**Kick-off memo: expressive robot head**

A university perception lab tests software that finds people and reads their faces. It needs a partner that looks back and answers with a face of its own: a life-size animatronic head with a soft face and working eyes, on its own small stool. We will build five a year.

**What it must do**
- Raise and knit its brows, squint, sneer, smile, frown, blink and part its lips. Brows, eyelids, cheeks and mouth corners move separately left and right.
- Drop its chin by at least 20 mm.
- Turn its head 40° each way, lean 12° forward and back, and tilt 12° to each side. Nod 35° up and 15° down. Each neck motion reaches 60°/s.
- Move its eyes 25° to each side and 15° up and down. The software must see what the eyes appear to look at.
- Shut its eyes within 0.2 s.

**Where it lives**
- Indoors, on a table, in sessions of two hours. Visitors stay behind a rail.
- It stands free in every pose.
- It travels upright in a case, 320 x 320 mm inside and 450 mm high. It weighs no more than 3.5 kg.
- It runs from the lab's 6 V, 16 A supply and averages 10 W. A laptop commands it.
- One stop control, within easy reach, cuts all motion but leaves the data link alive.
- When power goes, the head may sink, but nothing hard may strike.

**What we can spend**
- EUR 4,000 a head, parts and shop time together.
- We are a small animatronics workshop. There is tooling money for one hand-made mould, and one technician assembles and tunes each head.

**Design reasoning**

**What the brief asks of neck and face**

The neck needs four motions and the face about a dozen pulls, besides jaw, eyes and lids. I allow 1.2 kg above the top joint, with its centre within 40 mm of the nod axis. Both are estimates until a head is weighed.

The worst neck pose is a full lean forward with the face level. The centre of the head then lies 110 sin 15° + 14 cos 15° + 40 = 82 mm ahead of the lean axis, which is 0.97 N m. The column adds about 0.06.

**Cost settles the motors**

The face and neck come to 24 drives. Industrial gearmotors with encoders, even at EUR 150 each, would take EUR 3,600 of the EUR 4,000. Hobby servos run on the lab's 6 V and carry gears, sensor and driver in one case. I use five of standard size (1.1 N m at stall) and nineteen micro servos. Six of the micros have lower gears and give 0.35 N m, the others 0.22.

For a two-hour session only the current that a channel's resettable fuse holds counts. That is half of stall for the large servos, so 0.55 N m.

**Keeping drives out of a 40 mm neck**

The head is about 215 mm from chin to crown and the stool 150 mm high. With 45 mm of the case kept for padding, that leaves about 40 mm between chin and stool. A standard servo is 37.5 mm tall by itself, so drives stacked there would fill the neck. Instead the lean and turn servos hang below the top, and the neck reaches them through a slot.

**Four joints and what holds them**

- **Lean.** A brass cross rocks on 10 mm trunnions in two phosphor bronze sleeves, held by pipe clips. A direct servo holds 0.55 N m and would fail. A link of at least 2.06:1 gives 1.13. A rubber loop behind the neck takes 11 N x 26 mm = 0.29 N m, so the servo holds 0.74.
- **Turn.** An 8 mm stainless spindle runs in a brass tube and carries the column. The load is only the weight's share across a leaning axis, 11.8 N x 54 mm x sin 15° = 0.17 N m, so the servo drives it directly. A thrust washer carries the weight, and the spline is free lengthwise.
- **Tilt.** A crosspiece swings on a 6 mm shoulder screw. With the neck leaned and turned as well, the head hangs up to 26° over, which takes about 11.8 N x 40 mm x sin 26° = 0.21 N m. On the same link a plain micro servo would hold 0.15 and a low-geared one 0.25, too little margin, so this is a standard one.
- **Nod.** The head turns on the ends of the crosspiece in acetal bushes. It needs 11.8 N x 40 mm = 0.47 N m. The link gives at least 1.5:1, or 0.83 N m.

The spindle bends most where it leaves the tube. There 0.87 N m on 7.94 mm gives 18 MPa. At the hook pin's 4 mm hole the same moment would give a nominal stress of at most about 60 MPa, and this stainless steel yields at about 240.

**Sinking softly**

Brakes would add mass and cost at each joint. I let the neck sink onto rubber sleeves instead: one on the lean arm between the prongs of a fork, two beside the tilt servo's horn and two beside the nod lever. The sleeves touch about half a degree early, so the channel limits are set there.

**A skin that small motors can pull**

The skin is urethane rubber foamed to 0.6 g/cm³, 4 mm thick over the face and 10 at the crown. I expect 1.2 N for each millimetre that a patch is drawn. Stiffness goes roughly with density squared, so solid rubber would need three times that. The smile draws 11 mm, which takes at least 13 N in foam. I estimate 0.10 to 0.14 N m at its horn, and the servo holds 0.14, so it works at its limit. Solid skin would overload it. If the foam proves stiffer than I expect, the cheeks must be thinner or this servo larger.

The one mould we can afford goes to this piece. Nylon mesh anchors are cast in, so that the foam grips both faces.

**Fourteen lines instead of levers**

Each pull is a 0.5 mm nylon line from an anchor, along a groove in the skull or jaw, over a ceramic ring to a ball stud on a servo horn. The skin's own spring returns it.

Servos in the stool would lighten the head, but fourteen sheathed lines would then cross four moving joints, and every nod would pull at the face. So the servos sit in the head, twelve of the micros in two 3 mm aluminium side plates. That thickness gives an M3 screw six turns of thread.

**Eyes that are the cameras**

A camera in the forehead would not see where the eyes point. An 8 mm camera module sits in each 28 mm eyeball, with its lens in the pupil. Each ball pans on a pin of a common cradle, and the cradle tilts. The upper lids are stiff shells on the same axis.

**Eight leads across the neck**

Twenty-one servos are in the head. Boards under the stool would send 21 three-core leads through the neck. Two twelve-channel boards on the back of the head leave eight leads: three servo leads, four supply wires and one data cable. They are clamped between sponge pads and hang in a slack loop.

All servos stalled draw 15.7 A and the boards' logic 0.2, within the supply's 16. The stop button cuts the servo rail. The logic also gets 5 V from the laptop and stays up.

**Making five a year**

- Skull, jaw, eye frame and lean stop are printed in nylon powder. They need no tool, and ribs, guide seats and grooves cost nothing extra.
- Eyeballs, lids and teeth are printed in resin for a smooth face.
- Most neck parts are turned in brass, which cuts quickly and takes solder at tube, arm and post.
- Brackets, plates and links are laser cut, with bends only where a part needs them.
- The stool is routed plywood on turned beech legs.
- Servos, horns, clips, bushes, spacers and screws are bought.

**Building and opening it**

The stool comes first, with its sockets and lean servo. The neck goes down into the slot with the stop fork held round its buffer. Column and tilt drive follow, then the head as one unit on one shoulder screw. The skin comes last: each line has a loop tied to length on a jig, which snaps over its stud.

The skin is glued along the skull's rim, at the nose bridge and on the chin. The cheeks and bib fold forward to reach studs and screws. The sneer and smile servos go in from the plates' inner faces and are slow to change.

**Check against the brief**

The model that follows still lacks the changes named below; those to the feet, the jaw and the brows hold up its release.

- **Case:** met. About 405 mm high upright and 271 mm across, measured over the stop button.
- **Mass:** 2.8 kg by estimate; to be weighed.
- **Neck ranges:** met. Lean and tilt about 14.5° each way, turn 45°, nod about 39.5° up and 19.5° down.
- **Neck speed:** to be tested. Unloaded, the nod is the slowest, at 115°/s. Under load it is the lean, at about 90.
- **Eyes:** range met, view straight up and down met by estimate and to be tested. 30° to each side and 20° up and down. Looking up, the lens should stay wholly clear of the lid to about 17°. Looking 15° down, its lower edge lies 13.7 sin 15° + 2.5 cos 15° = 6.0 mm below the eye's middle, and its line of sight drops another 0.9 mm on the way out through the skin. The lower rim of the skin's eye openings therefore lies 7.1 mm down; at 5.6 mm it would hide part of the lens from about 10°. With the eyes also 25° aside, the rim still hides up to half a millimetre of the lens's edge, so it must be cut that much lower toward its corners.
- **Blink:** to be tested. The lids close 44° to reach that rim. At 236°/s, the slowest point of the linkage, this is 0.19 s unloaded. From fully raised lids the horn turns 97°, which at its 540°/s takes 0.18 s. The lid's pushrod is 63.5 mm long for that; with 62 mm the linkage would slow to about 170°/s, or 0.26 s.
- **Chin:** missed. 15° on a 96 mm radius is 25 mm of travel, but mostly backward; the chin drops only about 13 mm. For 20 mm the hinge must move back and the jaw open wider; the room at the neck and the slack in the lines have to be worked out. The force to stretch the skin is to be tested.
- **Expressions:** knitted brows missed, the rest to be tested. No line draws the brows together. Each inner brow servo must draw a second line, toward the nose, when its horn swings forward; the way for that line has to be worked out. The skin's stiffness is not yet measured. Opposing lines must yield to each other, so a wide open jaw shortens the smile.
- **Supply:** met. **Average of 10 W:** to be tested. **Two-hour sessions:** not shown. The fuses limit the current, but the servos' heat has to be worked out and measured.
- **Stop control:** met. The button stands out past the rim of the top.
- **Soft sinking:** to be tested. Lean, tilt and nod come to rest on rubber, but its walls are only 1 to 2 mm thick. Turn and jaw have no buffers and rely on the friction of their servos' gears; if either strikes hard, it needs a rubber stop too.
- **Standing free:** met by estimate in every pose. Fully leaned, the head's 1.2 kg lies 57 mm ahead of the stool's middle, which puts the whole 2.8 kg about 24 mm ahead; the line between the front feet is at 52 mm. The feet stand inside the rim, though, and a push of 2 to 4 N from behind, at the height of the forehead, tips it. It needs the rail. Staff work inside that, so the stool also needs feet that reach further out, mainly in front, and come off for the case; their reach has to be worked out for a bumping arm or a snagged lead.
- **Cost:** not costed; parts and shop time have to be added up against the EUR 4,000 before release. Hobby servos, printed bones, bought clips and a single mould serve it.

One more weak spot: with all four neck axes at their ends, the soft bib brushes the neck's fittings. Its lower edge must be trimmed to clear them.

design.py (build123d, millimetres) builds the pieces and their assembly, and ends with product, the parts list, where each made piece names the folder of its shop programs. Part 1 of 4:

FILE: design.py
"""Expressive android head on a three-legged stool: 24 servos, camera eyes, a brass neck with four axes."""

import functools
import math
from bisect import bisect
from collections import namedtuple
from itertools import accumulate

from build123d import *


TURN, TILT, GAZE = -5, 5, 8

# ---- Stool.
TOP_D, TOP_T, TOP_Z = 260, 15, 150
SLOT_W, SLOT_FRONT, SLOT_BACK, SLOT_R = 32, -46, 40, 3.5  # from the neck pivot
SLOT_TAIL_W, SLOT_TAIL = 12, 61  # the slot runs on narrower for the crane stop
WIRE_HOLE, WIRE_HOLE_D = (33, 56), 10
LEG_RING, LEG_SPLAY, LEG_TURNS = 82.5, 10, (0, 120, 240)
LEG_D, LEG_FOOT_D, LEG_L = 35, 19.5, 96.5
FERRULE_L, FERRULE_END_D, FERRULE_T, FERRULE_FLOOR = 21, 14, 1, 1.5
GLIDE_D, GLIDE_PIN_D, GLIDE_PIN_L, GLIDE_PILOT = 12, 2.5, 14, 2.4
LEG_PLATE, LEG_BOSS_D, LEG_BOSS_H, LEG_PLATE_HOLES = (66, 38, 1.5), 32, 10, (52, 22)
HANGER_D, HANGER_OUT, HANGER_IN, HANGER_PILOT = 8, 8, 32, 6
WOOD_PILOT, WOOD_PILOT_DEPTH = 2.5, 12
T_NUT_D, T_NUT_L, T_NUT_FLANGE, T_NUT_T = 5.5, 9, 15, 1.2
CLIP_AT, CLIP_D, CLIP_T, CLIP_W, CLIP_SCREW = (62, 72), 5.2, 1, 8, 8.5  # the cable clip under the top
TIE_W, TIE_T, TIE_HEAD, TIE_SCREW = 2.5, 1, 4.5, 13

# ---- Neck. Base frame: origin on the crane axis, under the column.
PIVOT_Y, PIVOT_H = 25, 9
CROSS_D, CROSS_HALF, CROSS_END_D, CROSS_BELLY, CROSS_WAIST = 22, 20, 17, 12.5, 15.5
CROSS_FRONT, CROSS_FLAT = 9, 10
TRUNNION_D, TRUNNION_L, RUN_PLAY = 10, 18, 0.06
SLEEVE_D, SLEEVE_L, SLEEVE_NECK_D, SLEEVE_NECK_L, CAP_AF, CAP_L, CAP_D = 18, 18.5, 15, 2, 17, 7, 19
END_PLAY, LEAD_IN, MOUTH = 0.2, 0.5, 0.3
CLAMP_W, CLAMP_T, CLAMP_X, CLAMP_BOLT_Y, CLAMP_FOOT = 16, 1.2, 29.5, 18, 25
CLAMP_RIB = (4, 0.8)  # the bead pressed along the middle of a pipe strap; solid here
CLAMP_DRAW = 0.5  # left under a pipe strap's feet, so that its bolts squeeze the sleeve
STRAP_W, STRAP_T, STRAP_TOP, STRAP_CORNER, STRAP_SCREWS = 25, 2, 10.5, 6, (7.5, 3)
STRAP_RUN_Z, STRAP_NOSE_Y, STRAP_NOSE_R, STRAP_SPARE_Y, STRAP_SPARE_D = -5.5, -39.5, 3, -18.5, 3
DECK_Z, DECK_W, DECK_START, DECK_END = -26, 30, -34, 19
TUBE_D, TUBE_TOP, SPIGOT_D, SOLDER_GAP = 14, 30, 10, 0.06
SPINDLE_D, SPINDLE_TOP, SPINDLE_PLAY = 8, 45, 0.4
SOCKET_DEPTH, SOCKET_PLAY, SOCKET_LIFT, CHIP_ROOM = 4, 0.04, 0.7, 1.5  # the splined socket, and its height over the servo
WASHER_T, TILT_GRIP = 1.6, 16
CRANE_RANGE, TILT_RANGE, NOD_RANGE = (-15, 15), (-15, 15), (-40, 20)
ARM_SHOULDER, ARM_TIP_D, CRANE_BUFFER_D, CRANE_BUFFER_L = 40, 6, 10, 10  # the rubber sleeve on the tip of the crane arm
STOP_W, STOP_Y, STOP_HALF, STOP_THROAT = 11.5, (39, 58), 23, 52  # the fork between whose prongs that sleeve swings
STOP_FLANGE, STOP_SCREW_X = (46, 12, 5), 17
BUFFER_R, BUFFER_POST_D, BUFFER_D, BUFFER_L = 22, 6, 8, 15  # the nod's two rubber stops
TILT_BUFFER_R, TILT_BUFFER_L = 17.5, 14  # the tilt's two, round its servo's shaft; they end short of the link
BUFFER_GRIP = 0.5  # a rubber sleeve's bore is this much under its post
COLUMN_H, COLUMN_TOP, WAIST, WAIST_D, FLAT = 110, 118, (48, 61), 10, 6.25
HOOK_Z, HOOK_D, HOOK_HALF, HOOK_X = 39, 4, 14, 10
HOOK_PLAY, HOOK_KNURL, HOOK_KNURL_D = 0.02, (4, 7), 4.08
CROSSPIECE_HALF, JOURNAL_D, JOURNAL_END, LEVER_AF, LEVER_PLAY = 29, 8, 34, 6, 0.05
NOD_Y = -2 * FLAT - WASHER_T
CORD_D, GROOVE_W, GROOVE_DEPTH, LOOP_X = 3, 3.15, 0.7, 25
SHORT_LOOP_Z, POST_Y, POST_D, POST_H = 26, 72, 9, 39
ARM_D, ARM_X, ARM_R, ARM_FLAT, ARM_SEAT, ARM_SEAT_D = 8, -9, 33, 1, 0.5, 6
TILT_POST_X, TILT_POST_D, TILT_POST_SEAT = 20, 6.5, 5
TILT_SHAFT, TILT_SPACERS, TILT_SPACER_L = (10, 80), (66, 97), 15
TILT_BRACKET = [(-28, 67), (-6, 61), (23, 61), (28, 70), (28, 90), (23, 99), (6, 102), (-6, 102), (-28, 93)]
CRANE_SHAFT, CRANE_BRACKET_Y, CRANE_BRACKET_DROP, CRANE_FOOT = (17, -46), (-24, 36), 37, 20
NOD_LEVER_R, NOD_LEVER_T, NOD_LEVER_TURN = 26, 3, -10
LINK_W, LINK_T, PIN_D, PIN_L = 8, 2.5, 4, 3
LINKS = {"crane": 46, "tilt": 30, "nod": 41, "jaw": 72}  # between centres
SHEET_T, BEND_R = 3, 3  # one diameter of thread for an M3 screw

# ---- Servos, from the underside of their lugs, with x along the case from the shaft
# Standard size: case 40.4 x 19.6 x 37.5, holes on 48 x 10, spline 6. Micro size: case 23 x 11.6 x 21.5, holes 28 apart, spline 4.8.
# amps is drawn at stall; the channel's resettable fuse holds the current given as fuse, and trips at twice that.
STANDARD = dict(case=(-10, 30.4), width=19.6, bottom=-28, top=9.5, lugs=(-17, 37.4), lug=2.5, holes=[(x, y) for x in (-13.8, 34.2) for y in (-5, 5)], hole=3.4,
                cap=(13, 11), shaft=6, spline=15, screw=3, hub=11, face=16, arm=(11.5, 15), tip=8, pins=(11, 16), pin=3, lead=0, notch=(2.5, 4.5), torque=1.1, speed=300, amps=1.5, fuse=0.75)
MICRO = dict(case=(-5.8, 17.2), width=11.6, bottom=-16, top=5.5, lugs=(-10.3, 21.7), lug=2, holes=[(-8.3, 0), (19.7, 0)], hole=2.3,
             cap=(11, 7.5), shaft=4.8, spline=11, screw=2, hub=6.6, face=12, arm=(10.4, 12), tip=3.6, pins=(8, 11), pin=1.05, lead=3.5, notch=(1.4, 3.2), torque=0.22, speed=540, amps=0.4, fuse=0.15)
STRONG = dict(MICRO, torque=0.35, speed=350, amps=0.5, fuse=0.2)  # the micro size with lower gears, for the brows and the smile
LEAD_RISE = 3  # a lead leaves the shaft end of the case, this far over its bottom
SPLINE_TEETH, SPLINE_DEPTH, SPLINE_THREAD, WINDOW_PLAY, LUG_WASHER_D, LUG_WASHER_T = 25, 0.25, 6.5, 0.2, 5, 0.3
HORN_R, HORN_MID, HORN_WEB = 11, 11.2, 1.6
LINE_HORN = dict(MICRO, arm=(9.5, 12), tip=4.6, pin=2)  # aluminium, tapped M2 for a ball stud
LONG_HORN = dict(LINE_HORN, pins=(11, 14))
STUD_BALL, STUD_NECK, STUD_H, STUD_AF, STUD_COLLAR, STUD_THREAD, STUD_LOOP_Z = 3.5, 2, 4.3, 3.5, 0.8, 3, 1.3

# ---- Head frame: origin midway between the eye centres, x to the robot's left, y back, z up.
NOD_AXIS = (70, -34)
EYE_X, EYE_R = 31.5, 14
PLATE_X = 30  # the side plates' inner faces
PLATE_OUT = PLATE_X + SHEET_T
PLATE_FRONT = 7
PLATE_OUTLINE = [(5, -59.5), (5, -42), (14.5, -24), (41, -24), (41, 32), (20, 32), (16, 27), (PLATE_FRONT, 27), (PLATE_FRONT, 54), (53, 52), (58, 57), (123, 57), (123, -14), (87, -14),
                 (87, -56), (78, -56), (72, -44), (56, -44), (50, -59.5)]  # the top edge dips under the inner brow's line
PLATE_WINDOW = (33, 42, 14, 10)  # y, z, length, height
BUSH_D, BUSH_GRIP, BUSH_L, BUSH_FLANGE, BUSH_FLANGE_T = 10, 0.05, 3, 14, 0.8  # the bore is sold larger by the grip, and closes to size in the plate
REAR_SHAFT = (102, 6)  # of the nod and jaw servos
# Micro servos of a side plate: y and z of the shaft, the way in y that the case lies.
PLATE_SERVOS = {"inner brow": (76, 47, -1), "outer brow": (76, 29, -1), "lid": (66, 11, -1), "squint": (66, -4, -1), "sneer": (26, -32.5, 1), "smile": (26, -50.5, 1)}
INSIDE_SERVOS = ("sneer", "smile")  # their lugs lie on the plate's inner face, so that their studs clear the jaw's hinge post
SKULL_SCREWS, BRIDGE_SCREWS, BACK_SCREWS = [(13, 31), (10, -48)], [(13, 41.5), (13, 49.5)], [(117, 12), (117, 50)]
BACK_Y, BACK_FLANGE, BACK_Z, BACK_WINDOW = 127, 113, (-2, 72), (40, 12)
GROMMET_T, GROMMET_LIP = 1, 1.5
LOOM_BAR, LOOM_SPACER = (53, 12, 2), 18  # the bar to which the leads that leave the head are clamped
LOOM_CLAMP, LOOM_CLAMP_X, LOOM_GAP = (42, 2), 17, 8  # the clamp stands on two spacers
LOOM_PAD = (28, 12, 5)  # free size; two sponge pads fill that gap, squeezed by a fifth, and by a third on the thinnest leads
BOARD, BOARD_HOLES, BOARD_GAP, BOARD_SPACER = (72, 32, 1.6), (45, 25), 10, 5
HEADER_Y, HEADER_H, HEADER_PIN, PITCH, CHANNELS, PLUG_L = -9.5, 2.5, 0.64, 2.54, 12, 14  # servo plugs: three pins at 2.54
# Keyed sockets across the ends of a board, XT30 for the rail and JST XH for the laptop's lead and the camera
RAIL = dict(x=30.5, y=0, pins=(2.5, -2.5), pin=1.2, hole=1.8, tail=3, contact=2.4, size=(5.2, 10.2, 10.7), plug=14.5)
SERIAL = dict(x=-31.5, y=6, pins=(5, 2.5, 0, -2.5, -5), pin=0.64, size=(5.8, 14.9, 7), plug=8)
VIDEO = dict(SERIAL, y=-8, pins=(2.5, 0, -2.5), size=(5.8, 9.9, 7))
SHROUD_T, SHROUD_FLOOR, CONTACT_GRIP = 0.8, 2, 0.04

# ---- Eyes.
IRIS_D, IRIS_SEAT, LENS_D, CAMERA, CAMERA_Y = 12, -10, 5, 8, (-9.9, -4)
EYE_BACK, EYE_WALL, EYE_SLOT, EYE_SLOT_Y, EYE_LEVER = 8, 1.4, (-7, 4.2), (-3.3, 3), 8.5
EYE_PIN_D, EYE_PIN_L, EYE_SHAFT_D, EYE_SHAFT_L, PRINT_PLAY, GLUE_PLAY = 2, 20, 3, 14, 0.2, 0.1
PIN_FIT, SEAT_PLAY = 0.03, 0.1  # a bore is reamed this much over a dowel pin that runs in it, or under one that is pressed in; the play of a key
PRONG_W, PRONG_Z, HUB_HALF, HUB_D = 5.5, (-2, 4), 6, 8
EYE_BUSH_D, EYE_BUSH_L = 5, 4  # two are glued into the cradle's hub, and set while the eye shafts hold them in line
EYE_SHAFT_X = HUB_HALF - EYE_BUSH_L + SEAT_PLAY  # a shaft slides in up to the wall between the bushes
PINCH_Y, PINCH_DROP, PINCH_Z, PINCH_SLIT = (-3.5, 6.5), 7.5, -4.5, 0.8  # the slit lug under a bridge arm, whose screw clamps that shaft
CRADLE_Y, CRADLE_HALF, CRADLE_Z, DECK_T, PAN_SHAFT, CRADLE_PIN = (17, 39), 34, 3.4, 4.5, (23, 28), (-1, 16)
PRONG_KNEE, EYE_POCKET_D, EYE_POCKET_Y = 14.5, 9, -1.5
BRIDGE_Y, BRIDGE_Z, BRIDGE_ARM, BRIDGE_WEB, EYE_TILT_SHAFT = (8, 18), (38, 53), 12, 58, (33, 42)
BRIDGE_EAR, BRIDGE_EAR_Z, BRIDGE_KEY, BRIDGE_KEY_Z = 4, 29, (3, 4), 36  # the ears bear on the plates' front edges, and the keys lie in their notches
LID_R, LID_EDGE, LID_BACK, LID_SIDE, LID_ROOT, LID_LEVER, LID_LEVER_TURN = (14.4, 15.5), 18, 124, 7, 114, 18.5, 117
LID_PIN_L, LID_HUB_D, LID_HUB_END, LID_PIN_X = 4, 4.6, 16, 14.5  # the outer pivot, from the eye's centre
LID_ARM, LID_ARM_T, LID_KEY, LID_KEY_Y, LID_SCREW_SEAT = [(9, 13.5), (16.2, 6), (18.5, 6), (18.5, 9), (8, 21.5)], 6.6, (4.4, 1.2), 18.2, 3
LID_POCKET = [(0, 0, 6.4), (7, 0, 12)]  # the room in the skin for the outer pivot
LASH_T, LASH_SPAN, LASH_L, LASHES, LASH_RISE, LASH_BAND_T, LASH_BAND_SPAN = 0.4, 60, (0.8, 5), 13, 22.5, 0.2, 120
LOWER_LASH_L, LOWER_LASH_ROOTS = (0.2, 2), [(26, -7.7), (34.5, -8), (43, -6.1)]  # x, z
WIRE_D, WIRE_R, WIRE_STEP, WIRE_TAIL, WIRE_MOUTH = 1, 2, 3, 3, 0.45
RODS = {"pan": 28, "eye tilt": 41, "lid": 63.5}  # between centres
PLASTIC_PILOT, FRAME_PILOT = 1.7, 2.3

# ---- Face.
SKIN_T, SKULL_T, GLUE_GAP = 4, 2.4, 0.15
SKULL_OUT = SKIN_T + GLUE_GAP
SKULL_TOP, CROWN_T = 64, 10  # over the skull the skin is a thick dome that stands on its rim
ROW_BACK, WING_L, WING_TOE = 62, 48, 12
# A row runs from the middle line (y, z) round to the back (x, z); two powers say how full its front and its side are.
HEAD_ROWS = [
    (33, -148, 29, -134, 2.0, 1.6),
    (26, -130, 36, -116, 2.0, 1.7),
    (21, -113, 40, -102, 2.0, 1.7),
    (6, -110, 43, -89, 1.9, 1.6),
    (-13, -111, 46, -79, 1.9, 1.6),
    (-24, -99, 49, -70, 1.9, 1.9),
    (-20, -84, 52, -62, 2.2, 2.7),
    (-23, -66, 55, -52, 2.4, 3.3),
    (-23, -45, 61, -38, 2.6, 3.8),
    (-18, -22, 67, -21, 3.0, 3.9),
    (-17, 0, 66, -2, 3.0, 3.5),
    (-23, 19, 65, 14, 2.6, 2.8),
    (-23, 40, 67, 29, 2.3, 2.5),
    (-17, 61, 66, 41, 2.2, 2.3),
    (-7, 79, 64, 49, 2.0, 2.0),
    (8, 93, 62, 54, 2.0, 1.6),
    (28, 102, 61, 57, 2.0, 1.5),
    (48, 104, 60, 59, 2.0, 1.5),
]
# Swellings (+) and hollows (-) of one side: x, z, half width, half height, slant, height.
FORMS = {
    "eye socket": (28, 1, 21, 14, 0, -5),
    "inner corner": (15, 2, 7, 11, 0, -3),
    "brow bone": (38, 19, 16, 9, 5, 1.2),
    "cheek bone": (46, -24, 17, 15, 25, 2.5),
    "cheek": (33, -38, 14, 12, 30, 2.5),
    "cheek hollow": (43, -60, 13, 11, 35, -2),
    "mouth corner": (26, -64, 8, 9, 0, -2.5),
    "chin": (6, -98, 14, 9, 0, 0.8),
    "chin fold": (5, -85, 14, 5, -10, -1),
}
CREASES = {
    "dimple": (37, -53, 7, 3.5, 12, -1.8),
    "cheek crease": (39.5, -61, 2.5, 6, -10, -0.8),
    "smile line": (23, -48, 11, 3.5, -52, -0.4),
    "lower lid fold": (30, -11, 12, 2.5, -5, -0.6),
    "upper lid fold": (31.5, 10, 14, 2.5, 0, -0.8),
    "outer lid fold": (46, 5, 7, 1.8, -42, -0.8),
    "philtrum": (0, -53, 2.6, 5, 0, -0.4),
    "philtrum ridge": (5, -53, 2.6, 5, 0, 0.25),
    "frown line": (7, 21, 2, 6, -10, -0.2),
    "nostril": (7.5, -42, 3.2, 1.8, 15, -4),
    "wing groove": (12, -30, 5, 2, -25, -0.8),
}
MUZZLE = {"upper lip": (5, -56, 13, 10, -15, 1.5)}
NOSE_ROWS = [(-49, -17, 6), (-45, -26, 6), (-42, -35, 6.5), (-38, -40.5, 7.5), (-33, -43, 8), (-26, -41, 7.5), (-16, -34, 7), (-5, -27.5, 7), (5, -23, 8), (14, -21, 11), (26, -14, 14)]  # z, y of the ridge, half width
NOSE_WING = (10.5, -30, -37, 5.5, 6)  # x, y, z, half width, half height
LIP_ROWS = [(0, -66.6, 8.6, 13.5, 1), (5, -66.2, 9.8, 13.3, 1), (11, -66, 8, 12, 0.9), (17, -65.2, 5, 8.5, 0.65), (24, -63.8, 2, 3, 0.15), (28, -63, 2, 2, 0)]  # x, z of the parting, each lip's height, fullness
UPPER_LIP = [(0, 0.3), (0.3, 2.6), (0.7, 4.2), (0.95, 4.6), (1.15, 3), (1.5, 1), (2, 0)]  # share of the lip's height, how far it stands out
LOWER_LIP = [(0, 0.3), (0.2, 3.4), (0.5, 5.4), (0.8, 4.8), (1, 2.8), (1.3, 0.8), (1.8, 0)]
BROW_ROWS, BROW_W = [(7, 13, 0), (12, 14, 1.3), (28, 18, 1.6), (42, 21, 1.6), (48, 18.5, 1.3), (53, 12, 0)], 1.7  # x, z, height
LID_BULGE, SOCKET_R = 17.6, 16.1
EYE_CORNERS, EYE_TOP, EYE_BOTTOM = [(17, -1), (46, 0)], [(19, 3.5), (23, 8.6), (31.5, 10), (40, 8.7), (44, 4)], [(19.5, -3.7), (22.5, -5.6), (32, -7.1), (41, -5.5), (44, -3.1)]
MOUTH_CORNER, MOUTH_END_R, MOUTH_TOP, MOUTH_BOTTOM = (22, -64.4), 0.8, [(11, -64.8), (0, -65.4)], [(11, -66.6), (0, -67.4)]
SKIN_EDGE, BIB_EDGE = [(52, -120), (55, -60), (56, 0), (51, 45), (41, 80), (28, 112)], (10, -136)  # y, z: the open back
EAR_ROWS = [  # root, rim, depth of the groove behind the helix
    (41, 25, -41, 43, 28, -55, 0), (44, 26, -39, 53, 38, -57, 0), (46, 26, -36, 61, 45, -52, 0), (49, 26, -31, 68, 49, -39, 1), (52, 25, -25, 76, 52, -28, 2.5), (54, 25, -19, 80, 53, -18, 3),
    (54, 25, -15, 81, 53, -6, 3.5), (54, 25, -12, 79, 52, 4, 3.5), (54, 24, -10, 72, 44, 8, 3.5), (53, 23, -8, 64, 34, 11, 3), (50, 20, -6, 53, 23, 10, 1)]
EAR_FORMS = {"concha": (38, -20, 4.5, 8, 0, -5), "upper pit": (39, -12, 3.5, 3, 0, -3.5), "tragus": (33, -27, 2.5, 4, 0, 1.5), "antitragus": (40, -33, 3.5, 2.6, 25, 1.8), "lobe": (39, -46, 5, 6, 0, 0.8)}  # y, z, and on as FORMS
EAR_FACING, EAR_T, EAR_ROOT_T, HELIX_W = (5, -5, -1), 2.6, 6, 3.5

# ---- Skull and jaw, seen from the side (y, z) and from the front (x, z)
PALATE_Z, PALATE_T, PALATE_HALF, PALATE_BACK, LIP_SHAFT = -57, 3, 27, 13, (0, 45, -35)
LIP_DECK, LIP_RIB_X, LIP_RIB_NOSE = (22, 56), (6.5, 9), -50  # the upper lip's servo stands on two ribs, back where a driver reaches its horn
SKULL_OUTLINE = [(-40, SKULL_TOP), (10, SKULL_TOP), (30, 50), (43, 20), (52, -8), (73, -31), (75.5, -54), (86, -80), (62, -99), (62, -60), (59, -38), (44, -38), (22, -44), (16, PALATE_Z), (-40, PALATE_Z)]
WING_Y, WING_T, WING_RIB = 58, 4, [(46, -16), (55, -16), (71, -33), (71, -36), (46, -36)]  # behind the skin a wing is thicker, and a rib inside backs its root
SIDE_WINDOW = (20, -24, 24, 24, 8)  # under each cheek, over the studs of sneer and smile: y, z, length, height, corner radius
ORBIT = (31.5, 3, 40, 38, 14)  # x, z, width, height, corner radius
NOSE_HOLE = [(2.5, -13), (11, -42), (6, -42), (3, -37.5)]  # one half; the hump between the two holds the upper lip's guide
BOSS_D, BOSS_WEB, BOSS_BORE, BOSS_HOLE, DRIVER_D = 9, 3, 6.4, 3.2, 5.5
JAW_AXIS, JAW_PIN, JAW_HINGE_X, JAW_BOSS_D = (40, -30), (52, -45), (45.5, 51.5), 11
TRAY_Z, TRAY_BACK, FROWN_SHAFT, LOWER_LIP_SHAFT = -78, 44.5, (14, 32), (0, 19)
JAW_OUTLINE = [(-40, TRAY_Z + DECK_T), (20, TRAY_Z + DECK_T), (29, -49), (46, -47), (45, -79), (32, -91), (6, -112), (-40, -112)]
CHIN_SLOT = (-96, 12, 5)  # z, length, width
HORN_ROOM = (28, 5.3)  # round the horn and stud of a smile servo: diameter, and height over its face
ARCH, TEETH, TOOTH_PITCH, GUM_T, BITE_Z, BITE_GAP = (20, 30, 15.5), 10, 14, 5, -67, 0.4  # half width, depth and middle of the arch
PEG_D, PEG_L, PEG_SLOT = 1.8, 1.4, 2.6  # two locate each row of teeth, one in a round hole and one in a slot that points at it
# Anchors are patches of nylon mesh, cast into the skin, so that the foam grips both faces: about 0.025 MPa of shear at full draw. They are drawn flat
# Width across the pull and length along it, height over the skin's back, and the eye for each line at the leading edge
Patch = namedtuple("Patch", "width length lift eyes")
ANCHORS = {"Anchor": Patch(16, 9, 1.5, [(1.5, 0)]), "Brow anchor": Patch(20, 20, 1.2, [(7, 0)]), "Corner anchor": Patch(22, 22, 2.6, [(-4, -7), (-4, 7)])}
ANCHOR_T, ANCHOR_EYE, ANCHOR_WELL = 0.5, 1.5, 3.5  # a well in the skin's back bares each eye
CORNER_SLOT, CORNER_LEAN = (3.5, 4), (2, 4)  # a corner anchor forks round the end of the mouth (middle of the slot's end, width), and leans with the cheek
LINE_D, LINE_LOOP = 0.5, 4.2  # from the stud to the knot of the loop
GUIDE_D, GUIDE_BORE, GUIDE_T, GUIDE_ROUND = 6, 2.5, 2, 0.9  # the ceramic ring over which a line turns
GUIDE_SEAT, GUIDE_LEDGE, GUIDE_FLOOR, LINE_GROOVE, LINE_WAY = 2.6, 0.6, 1.2, 1.8, (4, 20)
# Pull lines: the anchor, its x and z and those of the guide, the stud's radius on the horn, the degrees that the horn rests forward of square,
# and the lengths that it draws in and pays out from there
Pull, CORNER_AT = namedtuple("Pull", "anchor at guide radius rest draw give"), (25, -64)
PULLS = {
    "inner brow": Pull("Brow anchor", (15, 30), (11, 58), 11, 15, 11, 3),
    "outer brow": Pull("Brow anchor", (41, 29), (36, 50), 11, 0, 11, 3),
    "squint": Pull("Anchor", (44, -28.5), (37, -21.5), 8, 0, 5, 3),
    "sneer": Pull("Anchor", (17, -37), (14, -21), 11, 0, 5, 4),
    "smile": Pull("Corner anchor", CORNER_AT, (46, -38), 11, -5, 11, 7),
    "frown": Pull("Corner anchor", CORNER_AT, (29, -85), 14, -30, 8, 15),
    "upper lip": Pull("Anchor", (0, -55), (0, -43), 11, 0, 5, 4),
    "lower lip": Pull("Anchor", (0, -75.5), (0, -84.5), 11, 0, 5, 7),
}
STRONG_PULLS = ("inner brow", "outer brow", "smile")
# The lines of the lower face yield to the jaw and to each other: mm paid out for a degree of the jaw, the opposing line, and mm for each mm that this draws.
# So the corner of the mouth floats between skull and jaw; the controller draws no line further than its opponent can follow.
PAY_OUT = {"smile": (0.4, "frown", 0.7), "frown": (0.6, "smile", 0.85), "upper lip": (0.25, "frown", 0.4), "lower lip": (0.15, "smile", 0.5), "sneer": (0.2, "frown", 0.4), "squint": (0.15, "frown", 0.3)}

# ---- Socket panel under the back of the stool.
PANEL_TURN, PANEL_RING, PANEL_W, PANEL_H, PANEL_FOOT = 52, 118, 100, 30, 18
PANEL_T, PANEL_R = 2, 2
PANEL_DROP, PANEL_HOLE, PANEL_SCREWS = 18, 16, (70, 11)  # four M16 x 1 panel parts
PANEL_X = (-15, 8, 38, -38)  # power socket, fuse, stop button and data socket; the button stands apart, and out past the rim of the top

LOW = (Align.CENTER, Align.CENTER, Align.MIN)
HIGH = (Align.CENTER, Align.CENTER, Align.MAX)
X, Y, Z = Vector(1, 0, 0), Vector(0, 1, 0), Vector(0, 0, 1)
FLIP = Rot(180, 0, 0)
SIDES = {"left": 1, "right": -1}


# ======== Places and linkages
def frame(origin, z, x=None):
    """A place with its z and x axes along the given ways."""
    return Plane(origin=origin, x_dir=x, z_dir=z).location


def polar(centre, radius, degrees):
    return centre[0] + radius * math.cos(math.radians(degrees)), centre[1] + radius * math.sin(math.radians(degrees))


def horn_pin(shaft, radius, pin, link, side):
    """Where a horn's pin lies when a link of that length joins it to the lever's pin."""
    gap = math.dist(shaft, pin)
    toward = math.degrees(math.atan2(pin[1] - shaft[1], pin[0] - shaft[0]))
    return polar(shaft, radius, toward + side * math.degrees(math.acos((radius ** 2 + gap ** 2 - link ** 2) / (2 * radius * gap))))


BASE = Pos(0, PIVOT_Y, TOP_Z + PIVOT_H)
COLUMN = BASE * Rot(0, 0, TURN)
CROSSPIECE = COLUMN * Pos(0, NOD_Y, COLUMN_H) * Rot(0, TILT, 0)
HEAD = CROSSPIECE * Pos(0, -NOD_AXIS[0], -NOD_AXIS[1])
EYES = {name: HEAD * Pos(side * EYE_X, 0, 0) * Rot(0, 0, GAZE) for name, side in SIDES.items()}
UNDER_Z = TOP_Z - TOP_T
LEG_PLATES = [Rot(0, 0, turn) * Pos(0, LEG_RING, UNDER_Z) for turn in LEG_TURNS]
LEG_SEAT = Pos(0, 0, -LEG_BOSS_H) * Rot(LEG_SPLAY, 0, 0)
PANEL = Rot(0, 0, PANEL_TURN) * Pos(0, PANEL_RING, UNDER_Z)
PANEL_PLACES = [frame((x, 0, -PANEL_DROP), Y, X) for x in PANEL_X]
BACK_MID = sum(BACK_Z) / 2
BOARDS = [frame((0, BACK_Y + BOARD_SPACER, BACK_MID + side * (BOARD[1] + BOARD_GAP) / 2), Y, -side * X) for side in (-1, 1)]

LINK_GAP, HORN_FACE = (PIN_L - LINK_T) / 2, STANDARD["arm"][1]
CRANE_HORN_X = ARM_X - ARM_FLAT - PIN_L
CRANE_LUG_X = CRANE_HORN_X - HORN_FACE
TILT_LUG_Y = FLAT + TILT_SPACER_L
TILT_POST_END = TILT_LUG_Y - HORN_FACE - PIN_L - NOD_Y
REAR_HORN_X = PLATE_OUT + HORN_FACE
TURN_LUG_Z = DECK_Z - STRAP_T / 2 - STANDARD["lug"]
LID_WEB_X = PLATE_OUT + HORN_MID - 2 * WIRE_STEP

# The pin of each lever, and the pin of the horn that works it, in the plane of the linkage.
CRANE_PIN, TILT_PIN = (ARM_R, 0), polar((0, COLUMN_H), TILT_POST_X, -TILT)
NOD_PIN, LID_PIN = polar(NOD_AXIS, NOD_LEVER_R, NOD_LEVER_TURN), polar((0, 0), LID_LEVER, 180 - LID_LEVER_TURN)
PAN_PINS = {name: polar((side * EYE_X, 0), side * EYE_LEVER, GAZE) for name, side in SIDES.items()}
CRANE_HORN = horn_pin(CRANE_SHAFT, STANDARD["pins"][1], CRANE_PIN, LINKS["crane"], -1)
TILT_HORN = horn_pin(TILT_SHAFT, HORN_R, TILT_PIN, LINKS["tilt"], -1)
NOD_HORN = horn_pin(REAR_SHAFT, STANDARD["pins"][1], NOD_PIN, LINKS["nod"], -1)
JAW_HORN = horn_pin(REAR_SHAFT, HORN_R, JAW_PIN, LINKS["jaw"], 1)
LID_HORN = horn_pin(PLATE_SERVOS["lid"][:2], HORN_R, LID_PIN, RODS["lid"], -1)
EYE_TILT_HORN = horn_pin(EYE_TILT_SHAFT, HORN_R, CRADLE_PIN, RODS["eye tilt"], 1)
PAN_HORNS = {name: horn_pin((side * PAN_SHAFT[0], PAN_SHAFT[1]), HORN_R, PAN_PINS[name], RODS["pan"], side) for name, side in SIDES.items()}


def servo(body, link, origin, shaft, case, pin):
    """A servo on that body: the places of its case and of its horn, which points to pin, in the link's frame."""
    arm = Vector(pin) - Vector(origin)
    return dict(body=body, link=link, case=frame(origin, shaft, case), horn=frame(origin, shaft, arm - shaft * arm.dot(shaft)))


def pulling(origin, arm, pull):
    """Where a line's horn points with the face at rest. It swings back to draw, so that its lever shortens as the skin pulls harder."""
    rest = math.radians(PULLS[pull].rest)
    return Vector(origin) + arm * math.cos(rest) - Y * math.sin(rest)


STANDARDS = {
    "crane": servo("stool", BASE, (CRANE_LUG_X, *CRANE_SHAFT), X, -Y, (0, *CRANE_HORN)),
    "tilt": servo("column", COLUMN, (TILT_SHAFT[0], TILT_LUG_Y, TILT_SHAFT[1]), -Y, -X, (TILT_HORN[0], 0, TILT_HORN[1])),
    "nod": servo("head", HEAD, (-PLATE_OUT, *REAR_SHAFT), -X, Z, (0, *NOD_HORN)),
    "jaw": servo("head", HEAD, (PLATE_OUT, *REAR_SHAFT), X, Z, (0, *JAW_HORN)),
}
TURN_SERVO = servo("cross", BASE, (0, 0, TURN_LUG_Z), Z, -Y, polar((0, 0), 1, TURN))
MICROS = {}
for name, side in SIDES.items():
    for pull, (y, z, lies) in PLATE_SERVOS.items():
        at = (side * (PLATE_X - MICRO["lug"] if pull in INSIDE_SERVOS else PLATE_OUT), y, z)
        MICROS[f"{name} {pull}"] = servo("head", HEAD, at, side * X, lies * Y, (0, *LID_HORN) if pull == "lid" else pulling(at, -Z if pull == "squint" else Z, pull))
for name, side in SIDES.items():
    MICROS[f"{name} pan"] = servo("cradle", HEAD, (side * PAN_SHAFT[0], PAN_SHAFT[1], CRADLE_Z), -Z, -side * X, PAN_HORNS[name])
MICROS["eye tilt"] = servo("head", HEAD, (-HORN_MID, *EYE_TILT_SHAFT), X, Y, (0, *EYE_TILT_HORN))
MICROS["upper lip"] = servo("head", HEAD, LIP_SHAFT, Z, -Y, pulling(LIP_SHAFT, X, "upper lip"))
for name, side in SIDES.items():
    at = (side * FROWN_SHAFT[0], FROWN_SHAFT[1], TRAY_Z)
    MICROS[f"{name} frown"] = servo("jaw", HEAD, at, -Z, -Y, pulling(at, side * X, "frown"))
MICROS["lower lip"] = servo("jaw", HEAD, (*LOWER_LIP_SHAFT, TRAY_Z), -Z, -Y, pulling((*LOWER_LIP_SHAFT, TRAY_Z), X, "lower lip"))
ON_PLATES = 2 * len(PLATE_SERVOS)  # the first of MICROS; the others sit in printed pieces
# Each line by its servo's name: its row of PULLS, and its side.
LINES = {name: (pull, -1 if name.startswith("right") else 1) for name in MICROS for pull in PULLS if name.endswith(pull)}
KINDS = {**dict.fromkeys([*STANDARDS, "turn"], STANDARD), **{name: STRONG if name.endswith(STRONG_PULLS) else MICRO for name in MICROS}}


def lug_holes(kind, case, lift=0):
    return [case * Pos(x, y, lift) for x, y in kind["holes"]]


def between(link, start, end, axis):
    """A place at start, with x toward end and z along the pins."""
    return link * frame(start, axis, Vector(end) - Vector(start))


# Links lie on the horn's face, from the horn's pin to the lever's; pushrods from the middle of the horn's web.
LINK_PLACES = {
    "crane": between(BASE, (CRANE_HORN_X, *CRANE_HORN), (CRANE_HORN_X, *CRANE_PIN), X),
    "tilt": between(COLUMN, (TILT_HORN[0], TILT_LUG_Y - HORN_FACE, TILT_HORN[1]), (TILT_PIN[0], TILT_LUG_Y - HORN_FACE, TILT_PIN[1]), -Y),
    "nod": between(HEAD, (-REAR_HORN_X, *NOD_HORN), (-REAR_HORN_X, *NOD_PIN), -X),
    "jaw": between(HEAD, (REAR_HORN_X, *JAW_HORN), (REAR_HORN_X, *JAW_PIN), X),
}
ROD_PLACES = {
    **{f"{name} pan": between(HEAD, (*PAN_HORNS[name], CRADLE_Z - HORN_MID), (*PAN_PINS[name], CRADLE_Z - HORN_MID), -Z) for name in SIDES},
    "eye tilt": between(HEAD, (0, *EYE_TILT_HORN), (0, *CRADLE_PIN), X),
    **{f"{name} lid": between(HEAD, (side * (PLATE_OUT + HORN_MID), *LID_HORN), (side * (PLATE_OUT + HORN_MID), *LID_PIN), side * X) for name, side in SIDES.items()},
}
# Centre lines of the bent pieces, with the inside radius of each bend.
CLAMP_MID, CLAMP_LOW = (SLEEVE_D + CLAMP_T) / 2, CLAMP_DRAW + CLAMP_T / 2 - PIVOT_H
CLAMP_LINE = [(-CLAMP_FOOT, CLAMP_LOW), (-CLAMP_MID, CLAMP_LOW), (-CLAMP_MID, CLAMP_MID), (CLAMP_MID, CLAMP_MID), (CLAMP_MID, CLAMP_LOW), (CLAMP_FOOT, CLAMP_LOW)]
CLAMP_RADII = [CLAMP_T, SLEEVE_D / 2, SLEEVE_D / 2, CLAMP_T]
STRAP_LINE = [(-CROSS_FRONT - STRAP_T / 2, STRAP_TOP), (-CROSS_FRONT - STRAP_T / 2, STRAP_RUN_Z), (STRAP_NOSE_Y, STRAP_RUN_Z), (STRAP_NOSE_Y, DECK_Z), (DECK_END, DECK_Z)]
STRAP_RADII = [STRAP_T, STRAP_NOSE_R, STRAP_T]
CRANE_TOP = -PIVOT_H - TOP_T
CRANE_LINE = [(CRANE_LUG_X - SHEET_T / 2, CRANE_TOP - CRANE_BRACKET_DROP), (CRANE_LUG_X - SHEET_T / 2, CRANE_TOP - SHEET_T / 2), (CRANE_LUG_X - CRANE_FOOT, CRANE_TOP - SHEET_T / 2)]
CRANE_SCREWS = [(CRANE_LUG_X - CRANE_FOOT + 6, y) for y in (CRANE_BRACKET_Y[0] + 10, CRANE_BRACKET_Y[1] - 6)]
BACK_LINE = [(side * (PLATE_X - SHEET_T / 2), y) for side, y in ((-1, BACK_FLANGE), (-1, BACK_Y - SHEET_T / 2), (1, BACK_Y - SHEET_T / 2), (1, BACK_FLANGE))]
PANEL_LINE = [(-PANEL_T / 2, -PANEL_H), (-PANEL_T / 2, -PANEL_T / 2), (-PANEL_FOOT, -PANEL_T / 2)]
# Screws that go into the stool top, and the bolts of the pipe straps.
LEG_SCREWS = [place * Pos(x * LEG_PLATE_HOLES[0] / 2, y * LEG_PLATE_HOLES[1] / 2) for place in LEG_PLATES for x in (-1, 1) for y in (-1, 1)]
BRACKET_SCREWS = [BASE * Pos(x, y, CRANE_TOP) for x, y in CRANE_SCREWS]
STOP_SCREWS = [(ARM_X + side * STOP_SCREW_X, STOP_Y[1]) for side in SIDES.values()]
TOP_PILOTS = [(x, PIVOT_Y + y) for x, y in (*STOP_SCREWS, (0, POST_Y))]
FITTING_SCREWS = [*[PANEL * Pos(x * PANEL_SCREWS[0] / 2, -PANEL_SCREWS[1]) for x in (-1, 1)], Pos(CLIP_AT[0], CLIP_AT[1] + CLIP_SCREW, UNDER_Z), Pos(WIRE_HOLE[0] + TIE_SCREW, WIRE_HOLE[1], UNDER_Z)]
CLAMP_BOLTS = [(x * CLAMP_X, PIVOT_Y + y * CLAMP_BOLT_Y) for x in (1, -1) for y in (-1, 1)]
BOARD_SCREWS = [place * Pos(x * BOARD_HOLES[0] / 2, y * BOARD_HOLES[1] / 2) for place in BOARDS for y in (1, -1) for x in (-1, 1)]
LOOM_SCREWS = 2  # the first of them, along the lower edge, also carry the loom bar
LOOM = BOARDS[0] * Pos(0, BOARD_HOLES[1] / 2, BOARD[2] + LOOM_SPACER)
# A buffer stands against the lever's flank at each end of the nod.
LEVER_D = (2 * JOURNAL_D - 1, LINK_W + 1)
BUFFER_TURN = math.degrees(math.acos((LEVER_D[0] - LEVER_D[1]) / 2 / NOD_LEVER_R) - math.acos((LEVER_D[0] + BUFFER_D) / 2 / BUFFER_R))
NOD_BUFFERS = [polar(NOD_AXIS, BUFFER_R, NOD_LEVER_TURN - end - math.copysign(BUFFER_TURN, end)) for end in NOD_RANGE]


def tilt_buffer_at(end):
    """Where a buffer stands against the tip of the tilt servo's horn, at that end of the tilt."""
    x, z = horn_pin(TILT_SHAFT, HORN_R, polar((0, COLUMN_H), TILT_POST_X, -end), LINKS["tilt"], -1)
    tip = polar(TILT_SHAFT, STANDARD["pins"][1], math.degrees(math.atan2(z - TILT_SHAFT[1], x - TILT_SHAFT[0])))
    return horn_pin(TILT_SHAFT, TILT_BUFFER_R, tip, (STANDARD["tip"] + BUFFER_D) / 2, -math.copysign(1, end))


TILT_BUFFERS = [tilt_buffer_at(end) for end in TILT_RANGE]


# ======== The sculpted head
def through(rows, s):
    """The other columns where the first one is s, on smooth curves that never overshoot the rows."""
    k = min(max(bisect([r[0] for r in rows], s) - 1, 0), len(rows) - 2)
    near = rows[max(k - 1, 0)], rows[k], rows[k + 1], rows[min(k + 2, len(rows) - 1)]
    h = near[2][0] - near[1][0]
    t, out = min(max((s - near[1][0]) / h, 0), 1), []
    for i in range(1, len(near[0])):
        before, rate, after = ((b[i] - a[i]) / (b[0] - a[0]) if b is not a else None for a, b in zip(near, near[1:]))
        p, q = (rate if r is None else 2 * r * rate / (r + rate) if r * rate > 0 else 0 for r in (before, after))
        out.append((1 + 2 * t) * (1 - t) ** 2 * near[1][i] + t * (1 - t) ** 2 * h * p + t * t * (3 - 2 * t) * near[2][i] + t * t * (t - 1) * h * q)
    return out


def faired(rows, s):
    """The row at place s (0 to the number of rows less 1) of the fair curve that the rows pull toward them."""
    k = min(int(s), len(rows) - 2)
    t, rows = s - k, [[2 * a - b for a, b in zip(*rows[:2])], *rows, [2 * a - b for a, b in zip(rows[-1], rows[-2])]]
    pulls = (1 - t) ** 3, 3 * t ** 3 - 6 * t * t + 4, -3 * t ** 3 + 3 * t * t + 3 * t + 1, t ** 3
    return [sum(p * v for p, v in zip(pulls, column)) / 6 for column in zip(*rows[k:k + 4])]


def blend(a, b, radius):
    """The lesser of two depths, with a fillet where they meet."""
    return min(a, b) - max(radius - abs(a - b), 0) ** 3 / (6 * radius * radius)


def ramp(s):
    s = min(max(s, 0), 1)
    return s * s * (3 - 2 * s)


def swell(forms, x, z):
    """How far the forms and their mirror images stand out at x, z."""
    height = 0
    for x0, z0, wide, high, slant, rise in forms.values():
        c, s = math.cos(math.radians(slant)), math.sin(math.radians(slant))
        for u, v in ((x - x0, z - z0), (-x - x0, z - z0)):
            height += rise * math.exp(-((u * c + v * s) / wide) ** 2 - ((v * c - u * s) / high) ** 2)
    return height


def features(x, y, z):
    """The depth of the face once lips, nose, lids, brows and creases stand on its plain form."""
    line, upper, lower, full = through(LIP_ROWS, math.hypot(x, 1) - 1)
    off = math.hypot(z - line, 0.8) - 0.8
    y -= full * (through(UPPER_LIP, off / upper) if z > line else through(LOWER_LIP, off / lower))[0] + swell(MUZZLE, x, z)
    ridge, wide = through(NOSE_ROWS, z)
    nose = ridge + 3 * max(NOSE_ROWS[0][0] - z, z - NOSE_ROWS[-1][0], 0) + 16 * (math.hypot(1, 0.92 * x / wide) - 1)
    x0, y0, z0, wide, high = NOSE_WING
    wing = y0 + 5 * (((x - x0) / wide) ** 2 + ((z - z0) / high) ** 2) ** 1.3
    y = blend(y, blend(nose, wing, 4), 5 + 7 * ramp((z + 38) / 18))
    off = math.hypot(0.85 * (x - EYE_X), z) / LID_BULGE
    y = blend(y, LID_BULGE * (off ** 2 / 2 + off ** 4 / 5 - 1), 4)
    arch, rise = through(BROW_ROWS, x)
    return y - rise * math.exp(-((z - arch) / BROW_W) ** 2) - swell(CREASES, x, z)


@functools.cache
def head_grid(fine):
    """Points of the head, row by row from the neck to the crown; fine adds the features, else the sides run on for the skull's wings."""
    last, places, grid = len(HEAD_ROWS) - 1, [0], []
    crowd = [(0, 0.25), (4, 0.15), (5.7, 0.07), (8, 0.055), (11.3, 0.065), (12.5, 0.25), (last, 0.3)] if fine else [(0, 0.3), (last, 0.3)]
    while places[-1] < last:
        places.append(places[-1] + through(crowd, places[-1])[0])
    for s in places:
        y0, z0, half, z1, front, side = faired(HEAD_ROWS, s * last / places[-1])
        turns = [k * math.pi / 400 for k in range(201)]
        curve = [(half * math.sin(t) ** (2 / front), abs(math.cos(t)) ** (2 / side)) for t in turns]
        curve = [(x, ROW_BACK + (y0 - ROW_BACK) * w, z1 + (z0 - z1) * w) for x, w in curve]
        run = [0, *accumulate(math.dist(a, b) for a, b in zip(curve, curve[1:]))]
        count, points = 48 if fine else 20, []
        for k in range(count + 1):
            at = run[-1] * (k / count + (k / count) ** 4) / 2
            i = min(bisect(run, at), len(run) - 1)
            x, y, z = (a + (b - a) * (at - run[i - 1]) / (run[i] - run[i - 1]) for a, b in zip(curve[i - 1], curve[i]))
            y -= swell(FORMS, x, z) * ramp((40 - y) / 35)
            points.append(Vector(x, y + (features(x, y, z) - y) * ramp((40 - y) / 25) if fine else y, z))
        if not fine:
            points += [Vector(half - WING_TOE * (k / 5) ** 2, ROW_BACK + WING_L * k / 5, z1) for k in range(1, 6)]
        grid.append([Vector(-p.X, p.Y, p.Z) for p in points[:0:-1]] + points)
    return grid


@functools.cache
def head_surface(depth):
    """The face itself at depth 0; else the plain form, that far under it."""
    grid = head_grid(depth == 0)
    rows, last = [], len(grid[0]) - 1
    for i, row in enumerate(grid):
        below, above = grid[max(i - 1, 0)], grid[min(i + 1, len(grid) - 1)]
        rows.append([p + (above[k] - below[k]).cross(row[min(k + 1, last)] - row[max(k - 1, 0)]).normalized() * depth for k, p in enumerate(row)])
    return Shell.make_loft([Wire([Edge.make_spline(row, parameters=list(range(len(row))))]) for row in rows])


def within(block, depth):
    """What lies of a block inside the head's surface at that depth."""
    return min(block.split(head_surface(depth), keep=Keep.ALL), key=lambda part: part.bounding_box(optimal=False).size.X)


@functools.cache
def mask_block():
    """Ends the skin at its open back and at the bib."""
    with BuildPart() as block:
        with BuildSketch(Plane.YZ):
            with BuildLine():
                Spline(SKIN_EDGE)
                Polyline(SKIN_EDGE[-1], (-60, SKIN_EDGE[-1][1]), (-60, BIB_EDGE[1]), BIB_EDGE, SKIN_EDGE[0])
            make_face()
        extrude(amount=100, both=True)
    return block.solid()

@functools.cache
def ear():
    """The left ear: a fan of slices from the lobe to the top, each from its root under the skin round the rim and back."""
    out, slices, count = Vector(EAR_FACING).normalized(), [], 20
    for k in range(count + 1):
        *ends, hollow = faired(EAR_ROWS, (len(EAR_ROWS) - 1) * k / count)
        root, rim, points = Vector(ends[:3]), Vector(ends[3:]), []
        for turn in (math.pi * i / 36 for i in range(37)):
            share = abs(math.cos(turn)) ** 1.7
            point, inward = rim + (root - rim) * share, (root - rim).length * share
            front = EAR_T + swell(EAR_FORMS, point.Y, point.Z) - hollow * (ramp((inward - HELIX_W) / 2.5) - 0.75 * ramp((inward - HELIX_W - 3) / 4))
            thick = math.sqrt(1 - (1 - min(inward / EAR_T, 1)) ** 2)
            points.append(point + out * thick * (front if turn < math.pi / 2 else -EAR_T - EAR_ROOT_T * ramp(share)))
        slices.append(Wire([Edge.make_spline(points, parameters=list(range(37))), Edge.make_line(points[-1], points[0])]))
    return Solid.make_loft(slices)


def openings():
    """The eyes' and the mouth's outlines, seen from the front."""
    with BuildSketch(Plane.XZ) as holes:
        with BuildLine():
            Spline(EYE_CORNERS[0], *EYE_TOP, EYE_CORNERS[1])
            Spline(EYE_CORNERS[0], *EYE_BOTTOM, EYE_CORNERS[1])
        make_face()
        mirror(about=Plane.YZ)
        with BuildLine():
            top, tip, bottom = (polar(MOUTH_CORNER, MOUTH_END_R, turn) for turn in (90, 0, -90))
            for end, edge in ((top, MOUTH_TOP), (bottom, MOUTH_BOTTOM)):
                Spline(end, *edge, *[(-x, z) for x, z in (*edge[-2::-1], end)])
            for side in SIDES.values():
                ThreePointArc(*[(side * x, z) for x, z in (top, tip, bottom)])
        make_face()
    return holes.sketch


@functools.cache
def on_skull(x, z, depth=SKULL_OUT):
    """The point of the head at x, z and that depth under the face, and the way out there."""
    point, normal = min(head_surface(depth).find_intersection_points(Axis((x, -60, z), Y)), key=lambda hit: hit[0].Y)
    return point, normal if normal.Y < 0 else -normal


def stud_place(name, turn=0):
    return MICROS[name]["horn"] * Rot(0, 0, turn) * Pos(PULLS[LINES[name][0]].radius, 0, MICRO["face"])


def line_start(name, turn=0):
    """The neck of a line's stud, with the horn turned so far from its rest."""
    return (stud_place(name, turn) * Pos(0, 0, STUD_LOOP_Z)).position


def guide_spot(name):
    pull, side = LINES[name]
    return on_skull(side * PULLS[pull].guide[0], PULLS[pull].guide[1])[0]


def line_end(name):
    """The eye of its anchor to which a line is knotted: the one nearest to its guide."""
    eyes = [anchor_place(name) * Pos(eye) for eye in ANCHORS[PULLS[LINES[name][0]].anchor].eyes]
    return min(eyes, key=lambda eye: (eye.position - guide_spot(name)).length)


def line_spot(name, share):
    """Where a line lies on the skull, from its guide (share 0) to its anchor's eye (1)."""
    x, _, z = guide_spot(name) * (1 - share) + line_end(name).position * share
    return on_skull(round(x, 2), round(z, 2))


def lying(point, out, toward):
    """A place on the head's surface, with z out of it and x toward another point."""
    along = toward - point
    return frame(point, out, along - out * along.dot(out))


def anchor_place(name):
    """The underside of a line's anchor, within the skin's wall: x lies along its pull, or at a corner of the mouth along the lips."""
    pull, side = LINES[name]
    piece, (x, z) = PULLS[pull][:2]
    back, lift = on_skull(side * x, z, SKIN_T), Pos(0, 0, ANCHORS[piece].lift)
    if piece == "Corner anchor":
        return lying(*back, on_skull(0, LIP_ROWS[0][1], SKIN_T)[0]) * lift * Rot(-side * CORNER_LEAN[0], -CORNER_LEAN[1], 0)
    return lying(*back, guide_spot(name)) * lift


def anchored(piece):
    """A line for each copy of an anchor; a frown line shares the smile's."""
    return [name for name, (pull, _) in LINES.items() if PULLS[pull].anchor == piece and pull != "frown"]


def guide_place(name):
    """The mouth of a guide's seat in skull or jaw, with x toward the anchor."""
    return lying(*line_spot(name, 0), line_spot(name, 1 / 3)[0])


def guide_turn(name):
    """Where a line bears on the bore of its guide."""
    return (guide_place(name) * Pos(GUIDE_BORE / 2 - LINE_D, 0, GUIDE_T / 2 - GUIDE_SEAT)).position


def line_groove(name):
    """The way of a line under the skin, from its guide to its anchor: points, and the way out at each."""
    return [line_spot(name, k / 3) for k in range(4)]


# ======== Features that pieces share
def turned(profile, axis=Axis.Z):
    """Revolves a profile of (radius, length) about x, y or z, in the part being built."""
    with BuildSketch(Plane(origin=(0, 0, 0), x_dir=axis.direction, z_dir=Y if axis != Axis.Y else Z)) as section:
        Polygon(*[(along, radius) for radius, along in profile], align=None)
    revolve(section.sketch, axis=axis)


def bore(places, d, depth, mode=Mode.SUBTRACT, rise=0):
    """A hole from each place down its z axis; with Mode.ADD a boss."""
    with Locations(*[place * Pos(0, 0, rise) for place in places]):
        Cylinder(d / 2, depth + rise, align=HIGH, mode=mode)


def drilled(places, d, depth):
    """A blind hole with the point of the drill."""
    bore(places, d, depth)
    with Locations(*[place * Pos(0, 0, -depth) for place in places]):
        Cone(0, d / 2, 0.3 * d, align=HIGH, mode=Mode.SUBTRACT)


def mouth(places, d, size=MOUTH):
    """The lead-in of a bore."""
    with Locations(*places):
        Cone(d / 2 - MOUTH, d / 2 + size, MOUTH + size, align=HIGH, mode=Mode.SUBTRACT)


def wire_eye(places):
    """A close hole through a web for a pushrod, flared at both ends so that the rod's bends thread through."""
    bore(places, MICRO["pin"], HORN_WEB)
    mouth([*places, *[place * Pos(0, 0, -HORN_WEB) * FLIP for place in places]], MICRO["pin"], WIRE_MOUTH)


def block(xs, ys, zs, mode=Mode.ADD):
    with Locations(tuple(sum(span) / 2 for span in (xs, ys, zs))):
        Box(*(abs(b - a) for a, b in (xs, ys, zs)), mode=mode)


def side_web(circles, xs):
    """A web between two planes of x, drawn round two circles of (y, z, d)."""
    (y0, z0, d0), (y1, z1, d1) = circles
    lean, toward = math.degrees(math.acos((d0 - d1) / 2 / math.dist((y0, z0), (y1, z1)))), math.degrees(math.atan2(z1 - z0, y1 - y0))
    with BuildSketch(Plane.YZ.offset(min(xs))) as web:
        Polygon(*[polar(centre, d / 2, toward + way * lean) for centre, d, way in (((y0, z0), d0, -1), ((y1, z1), d1, -1), ((y1, z1), d1, 1), ((y0, z0), d0, 1))], align=None)
        for y, z, d in circles:
            with Locations((y, z)):
                Circle(d / 2)
    extrude(web.sketch, abs(xs[1] - xs[0]), dir=X)


def servo_seat(kind, case, depth, screw):
    """The window for a servo's case, notched for its lead whichever face it goes in from, and the holes for its lugs; from the lugs down."""
    with Locations(case * Pos(sum(kind["case"]) / 2, 0)):
        Box(kind["case"][1] - kind["case"][0] + 2 * WINDOW_PLAY, kind["width"] + 2 * WINDOW_PLAY, depth, align=HIGH, mode=Mode.SUBTRACT)
    with Locations(*[case * Pos(kind["case"][0], y) for y in sorted({kind["lead"], -kind["lead"]})]):
        Box(*kind["notch"], depth, align=(Align.MAX, Align.CENTER, Align.MAX), mode=Mode.SUBTRACT)
    bore(lug_holes(kind, case), screw, depth)


def serration(kind, play=0):
    """The corners of a servo's spline."""
    radius = (kind["shaft"] - RUN_PLAY + play) / 2
    return [polar((0, 0), radius - SPLINE_DEPTH * (k % 2), 180 * k / SPLINE_TEETH) for k in range(2 * SPLINE_TEETH)]


def splined(kind, low, high, mode, play=0):
    with BuildSketch(Plane.XY.offset(low)) as teeth:
        Polygon(*serration(kind, play), align=None)
    extrude(teeth.sketch, high - low, dir=Z, mode=mode)


def bends(line, radii, t):
    """Each bend of a centre line: where it starts, its middle, where it ends, its angle (+ to the left)."""
    out = []
    for a, b, c, radius in zip(line, line[1:], line[2:], radii):
        a, b, c, radius = Vector(a), Vector(b), Vector(c), radius + t / 2
        into, away = (b - a).normalized(), (c - b).normalized()
        angle = math.atan2(into.cross(away).Z, into.dot(away))
        reach = radius * math.tan(abs(angle) / 2)
        out.append((b - into * reach, b + (away - into).normalized() * (math.hypot(reach, radius) - radius), b + away * reach, math.degrees(angle)))
    return out


def bent_line(line, radii, t):
    with BuildLine() as path:
        here = Vector(line[0])
        for start, middle, end, _ in bends(line, radii, t):
            if (start - here).length > 1e-6:
                Line(here, start)
            ThreePointArc(start, middle, here := end)
        Line(here, line[-1])
    return path.wire()


def bent_strip(line, radii, t, plane, width):
    """Sheet of thickness t bent along a centre line, from the plane on."""
    path = bent_line(line, radii, t)
    with BuildSketch(plane) as section:
        trace(path.edges(), t)
    extrude(section.sketch, width, dir=plane.z_dir)


def ring(d, hole, height):
    with BuildPart() as piece:
        Cylinder(d / 2, height, align=LOW)
        Hole(hole / 2)
    return piece.part


def grooved(d, *places):
    """The profile of a cord's groove at each place along a bar."""
    return [(d / 2 - deep, at + way * GROOVE_W / 2) for at in places for deep, way in ((0, -1), (GROOVE_DEPTH, -1), (GROOVE_DEPTH, 1), (0, 1))]


# ======== Stool
SLOTS = [(0, SLOT_W, SLOT_FRONT, SLOT_BACK), (ARM_X, SLOT_TAIL_W, SLOT_BACK - SLOT_TAIL_W, SLOT_TAIL)]  # middle, width, front, back


def make_stool_top():
    under = [frame((p.position.X, p.position.Y, -TOP_T), -Z) for p in LEG_SCREWS + BRACKET_SCREWS + FITTING_SCREWS]
    nuts = [frame((x, y, -TOP_T), -Z) for x, y in CLAMP_BOLTS]
    with BuildPart() as top:
        with BuildSketch():
            Circle(TOP_D / 2)
            for x, width, front, back in SLOTS:
                with Locations((x, PIVOT_Y + (front + back) / 2)):
                    RectangleRounded(width, back - front, SLOT_R, mode=Mode.SUBTRACT)
            with Locations(WIRE_HOLE):
                Circle(WIRE_HOLE_D / 2, mode=Mode.SUBTRACT)
        extrude(amount=-TOP_T)
        bore(under, WOOD_PILOT, WOOD_PILOT_DEPTH)
        bore(nuts, T_NUT_D, TOP_T)
        bore(nuts, T_NUT_FLANGE + 1, T_NUT_T)
        bore([Pos(spot) for spot in TOP_PILOTS], WOOD_PILOT, TOP_T)
    return top.part


TENON_L = FERRULE_L - FERRULE_FLOOR
FERRULE_BORE = (LEG_FOOT_D - 2 * FERRULE_T, FERRULE_END_D - 2 * FERRULE_T)
LEG_PROFILE = [(0, 0), (LEG_D / 2, 0), (LEG_FOOT_D / 2, -LEG_L), (FERRULE_BORE[0] / 2 - 0.05, -LEG_L), (FERRULE_BORE[1] / 2 - 0.05, -LEG_L - TENON_L), (0, -LEG_L - TENON_L)]
FERRULE_PROFILE = [(GLIDE_PIN_D / 2, -FERRULE_L), (FERRULE_END_D / 2, -FERRULE_L), (LEG_FOOT_D / 2, 0), (FERRULE_BORE[0] / 2, 0), (FERRULE_BORE[1] / 2, -TENON_L), (GLIDE_PIN_D / 2, -TENON_L)]


def make_leg():
    with BuildPart() as leg:
        turned(LEG_PROFILE)
        drilled([Pos()], HANGER_PILOT, HANGER_IN + 2)
        drilled([frame((0, 0, -LEG_L - TENON_L), -Z)], GLIDE_PILOT, GLIDE_PIN_L)
    return leg.part


def make_ferrule():
    with BuildPart() as ferrule:
        turned(FERRULE_PROFILE)
    return ferrule.part


def make_glide():
    """A swivel glide: its foot lies flat on the floor, and its ball and pin follow the leg."""
    height = (LEG_PLATES[0] * LEG_SEAT * Pos(0, 0, -LEG_L - FERRULE_L)).position.Z
    with BuildPart() as glide:
        turned([(0, GLIDE_PIN_L), (GLIDE_PIN_D / 2, GLIDE_PIN_L - 2), (GLIDE_PIN_D / 2, 0), (GLIDE_D / 2, 0), (GLIDE_D / 2, -1.5), (GLIDE_D / 3, -3), (0, -3)])
        with Locations(Rot(-LEG_SPLAY, 0, 0) * Pos(0, 1, -height)):
            Cylinder(GLIDE_D / 2, 2, align=LOW)
            with Locations((0, 0, 2)):
                Cone(GLIDE_D / 2, GLIDE_D / 4, 2.5, align=LOW)
        with Locations((0, 0, -height / 2 + 0.5)):
            Sphere(GLIDE_D / 4 + 0.4)
    return glide.part
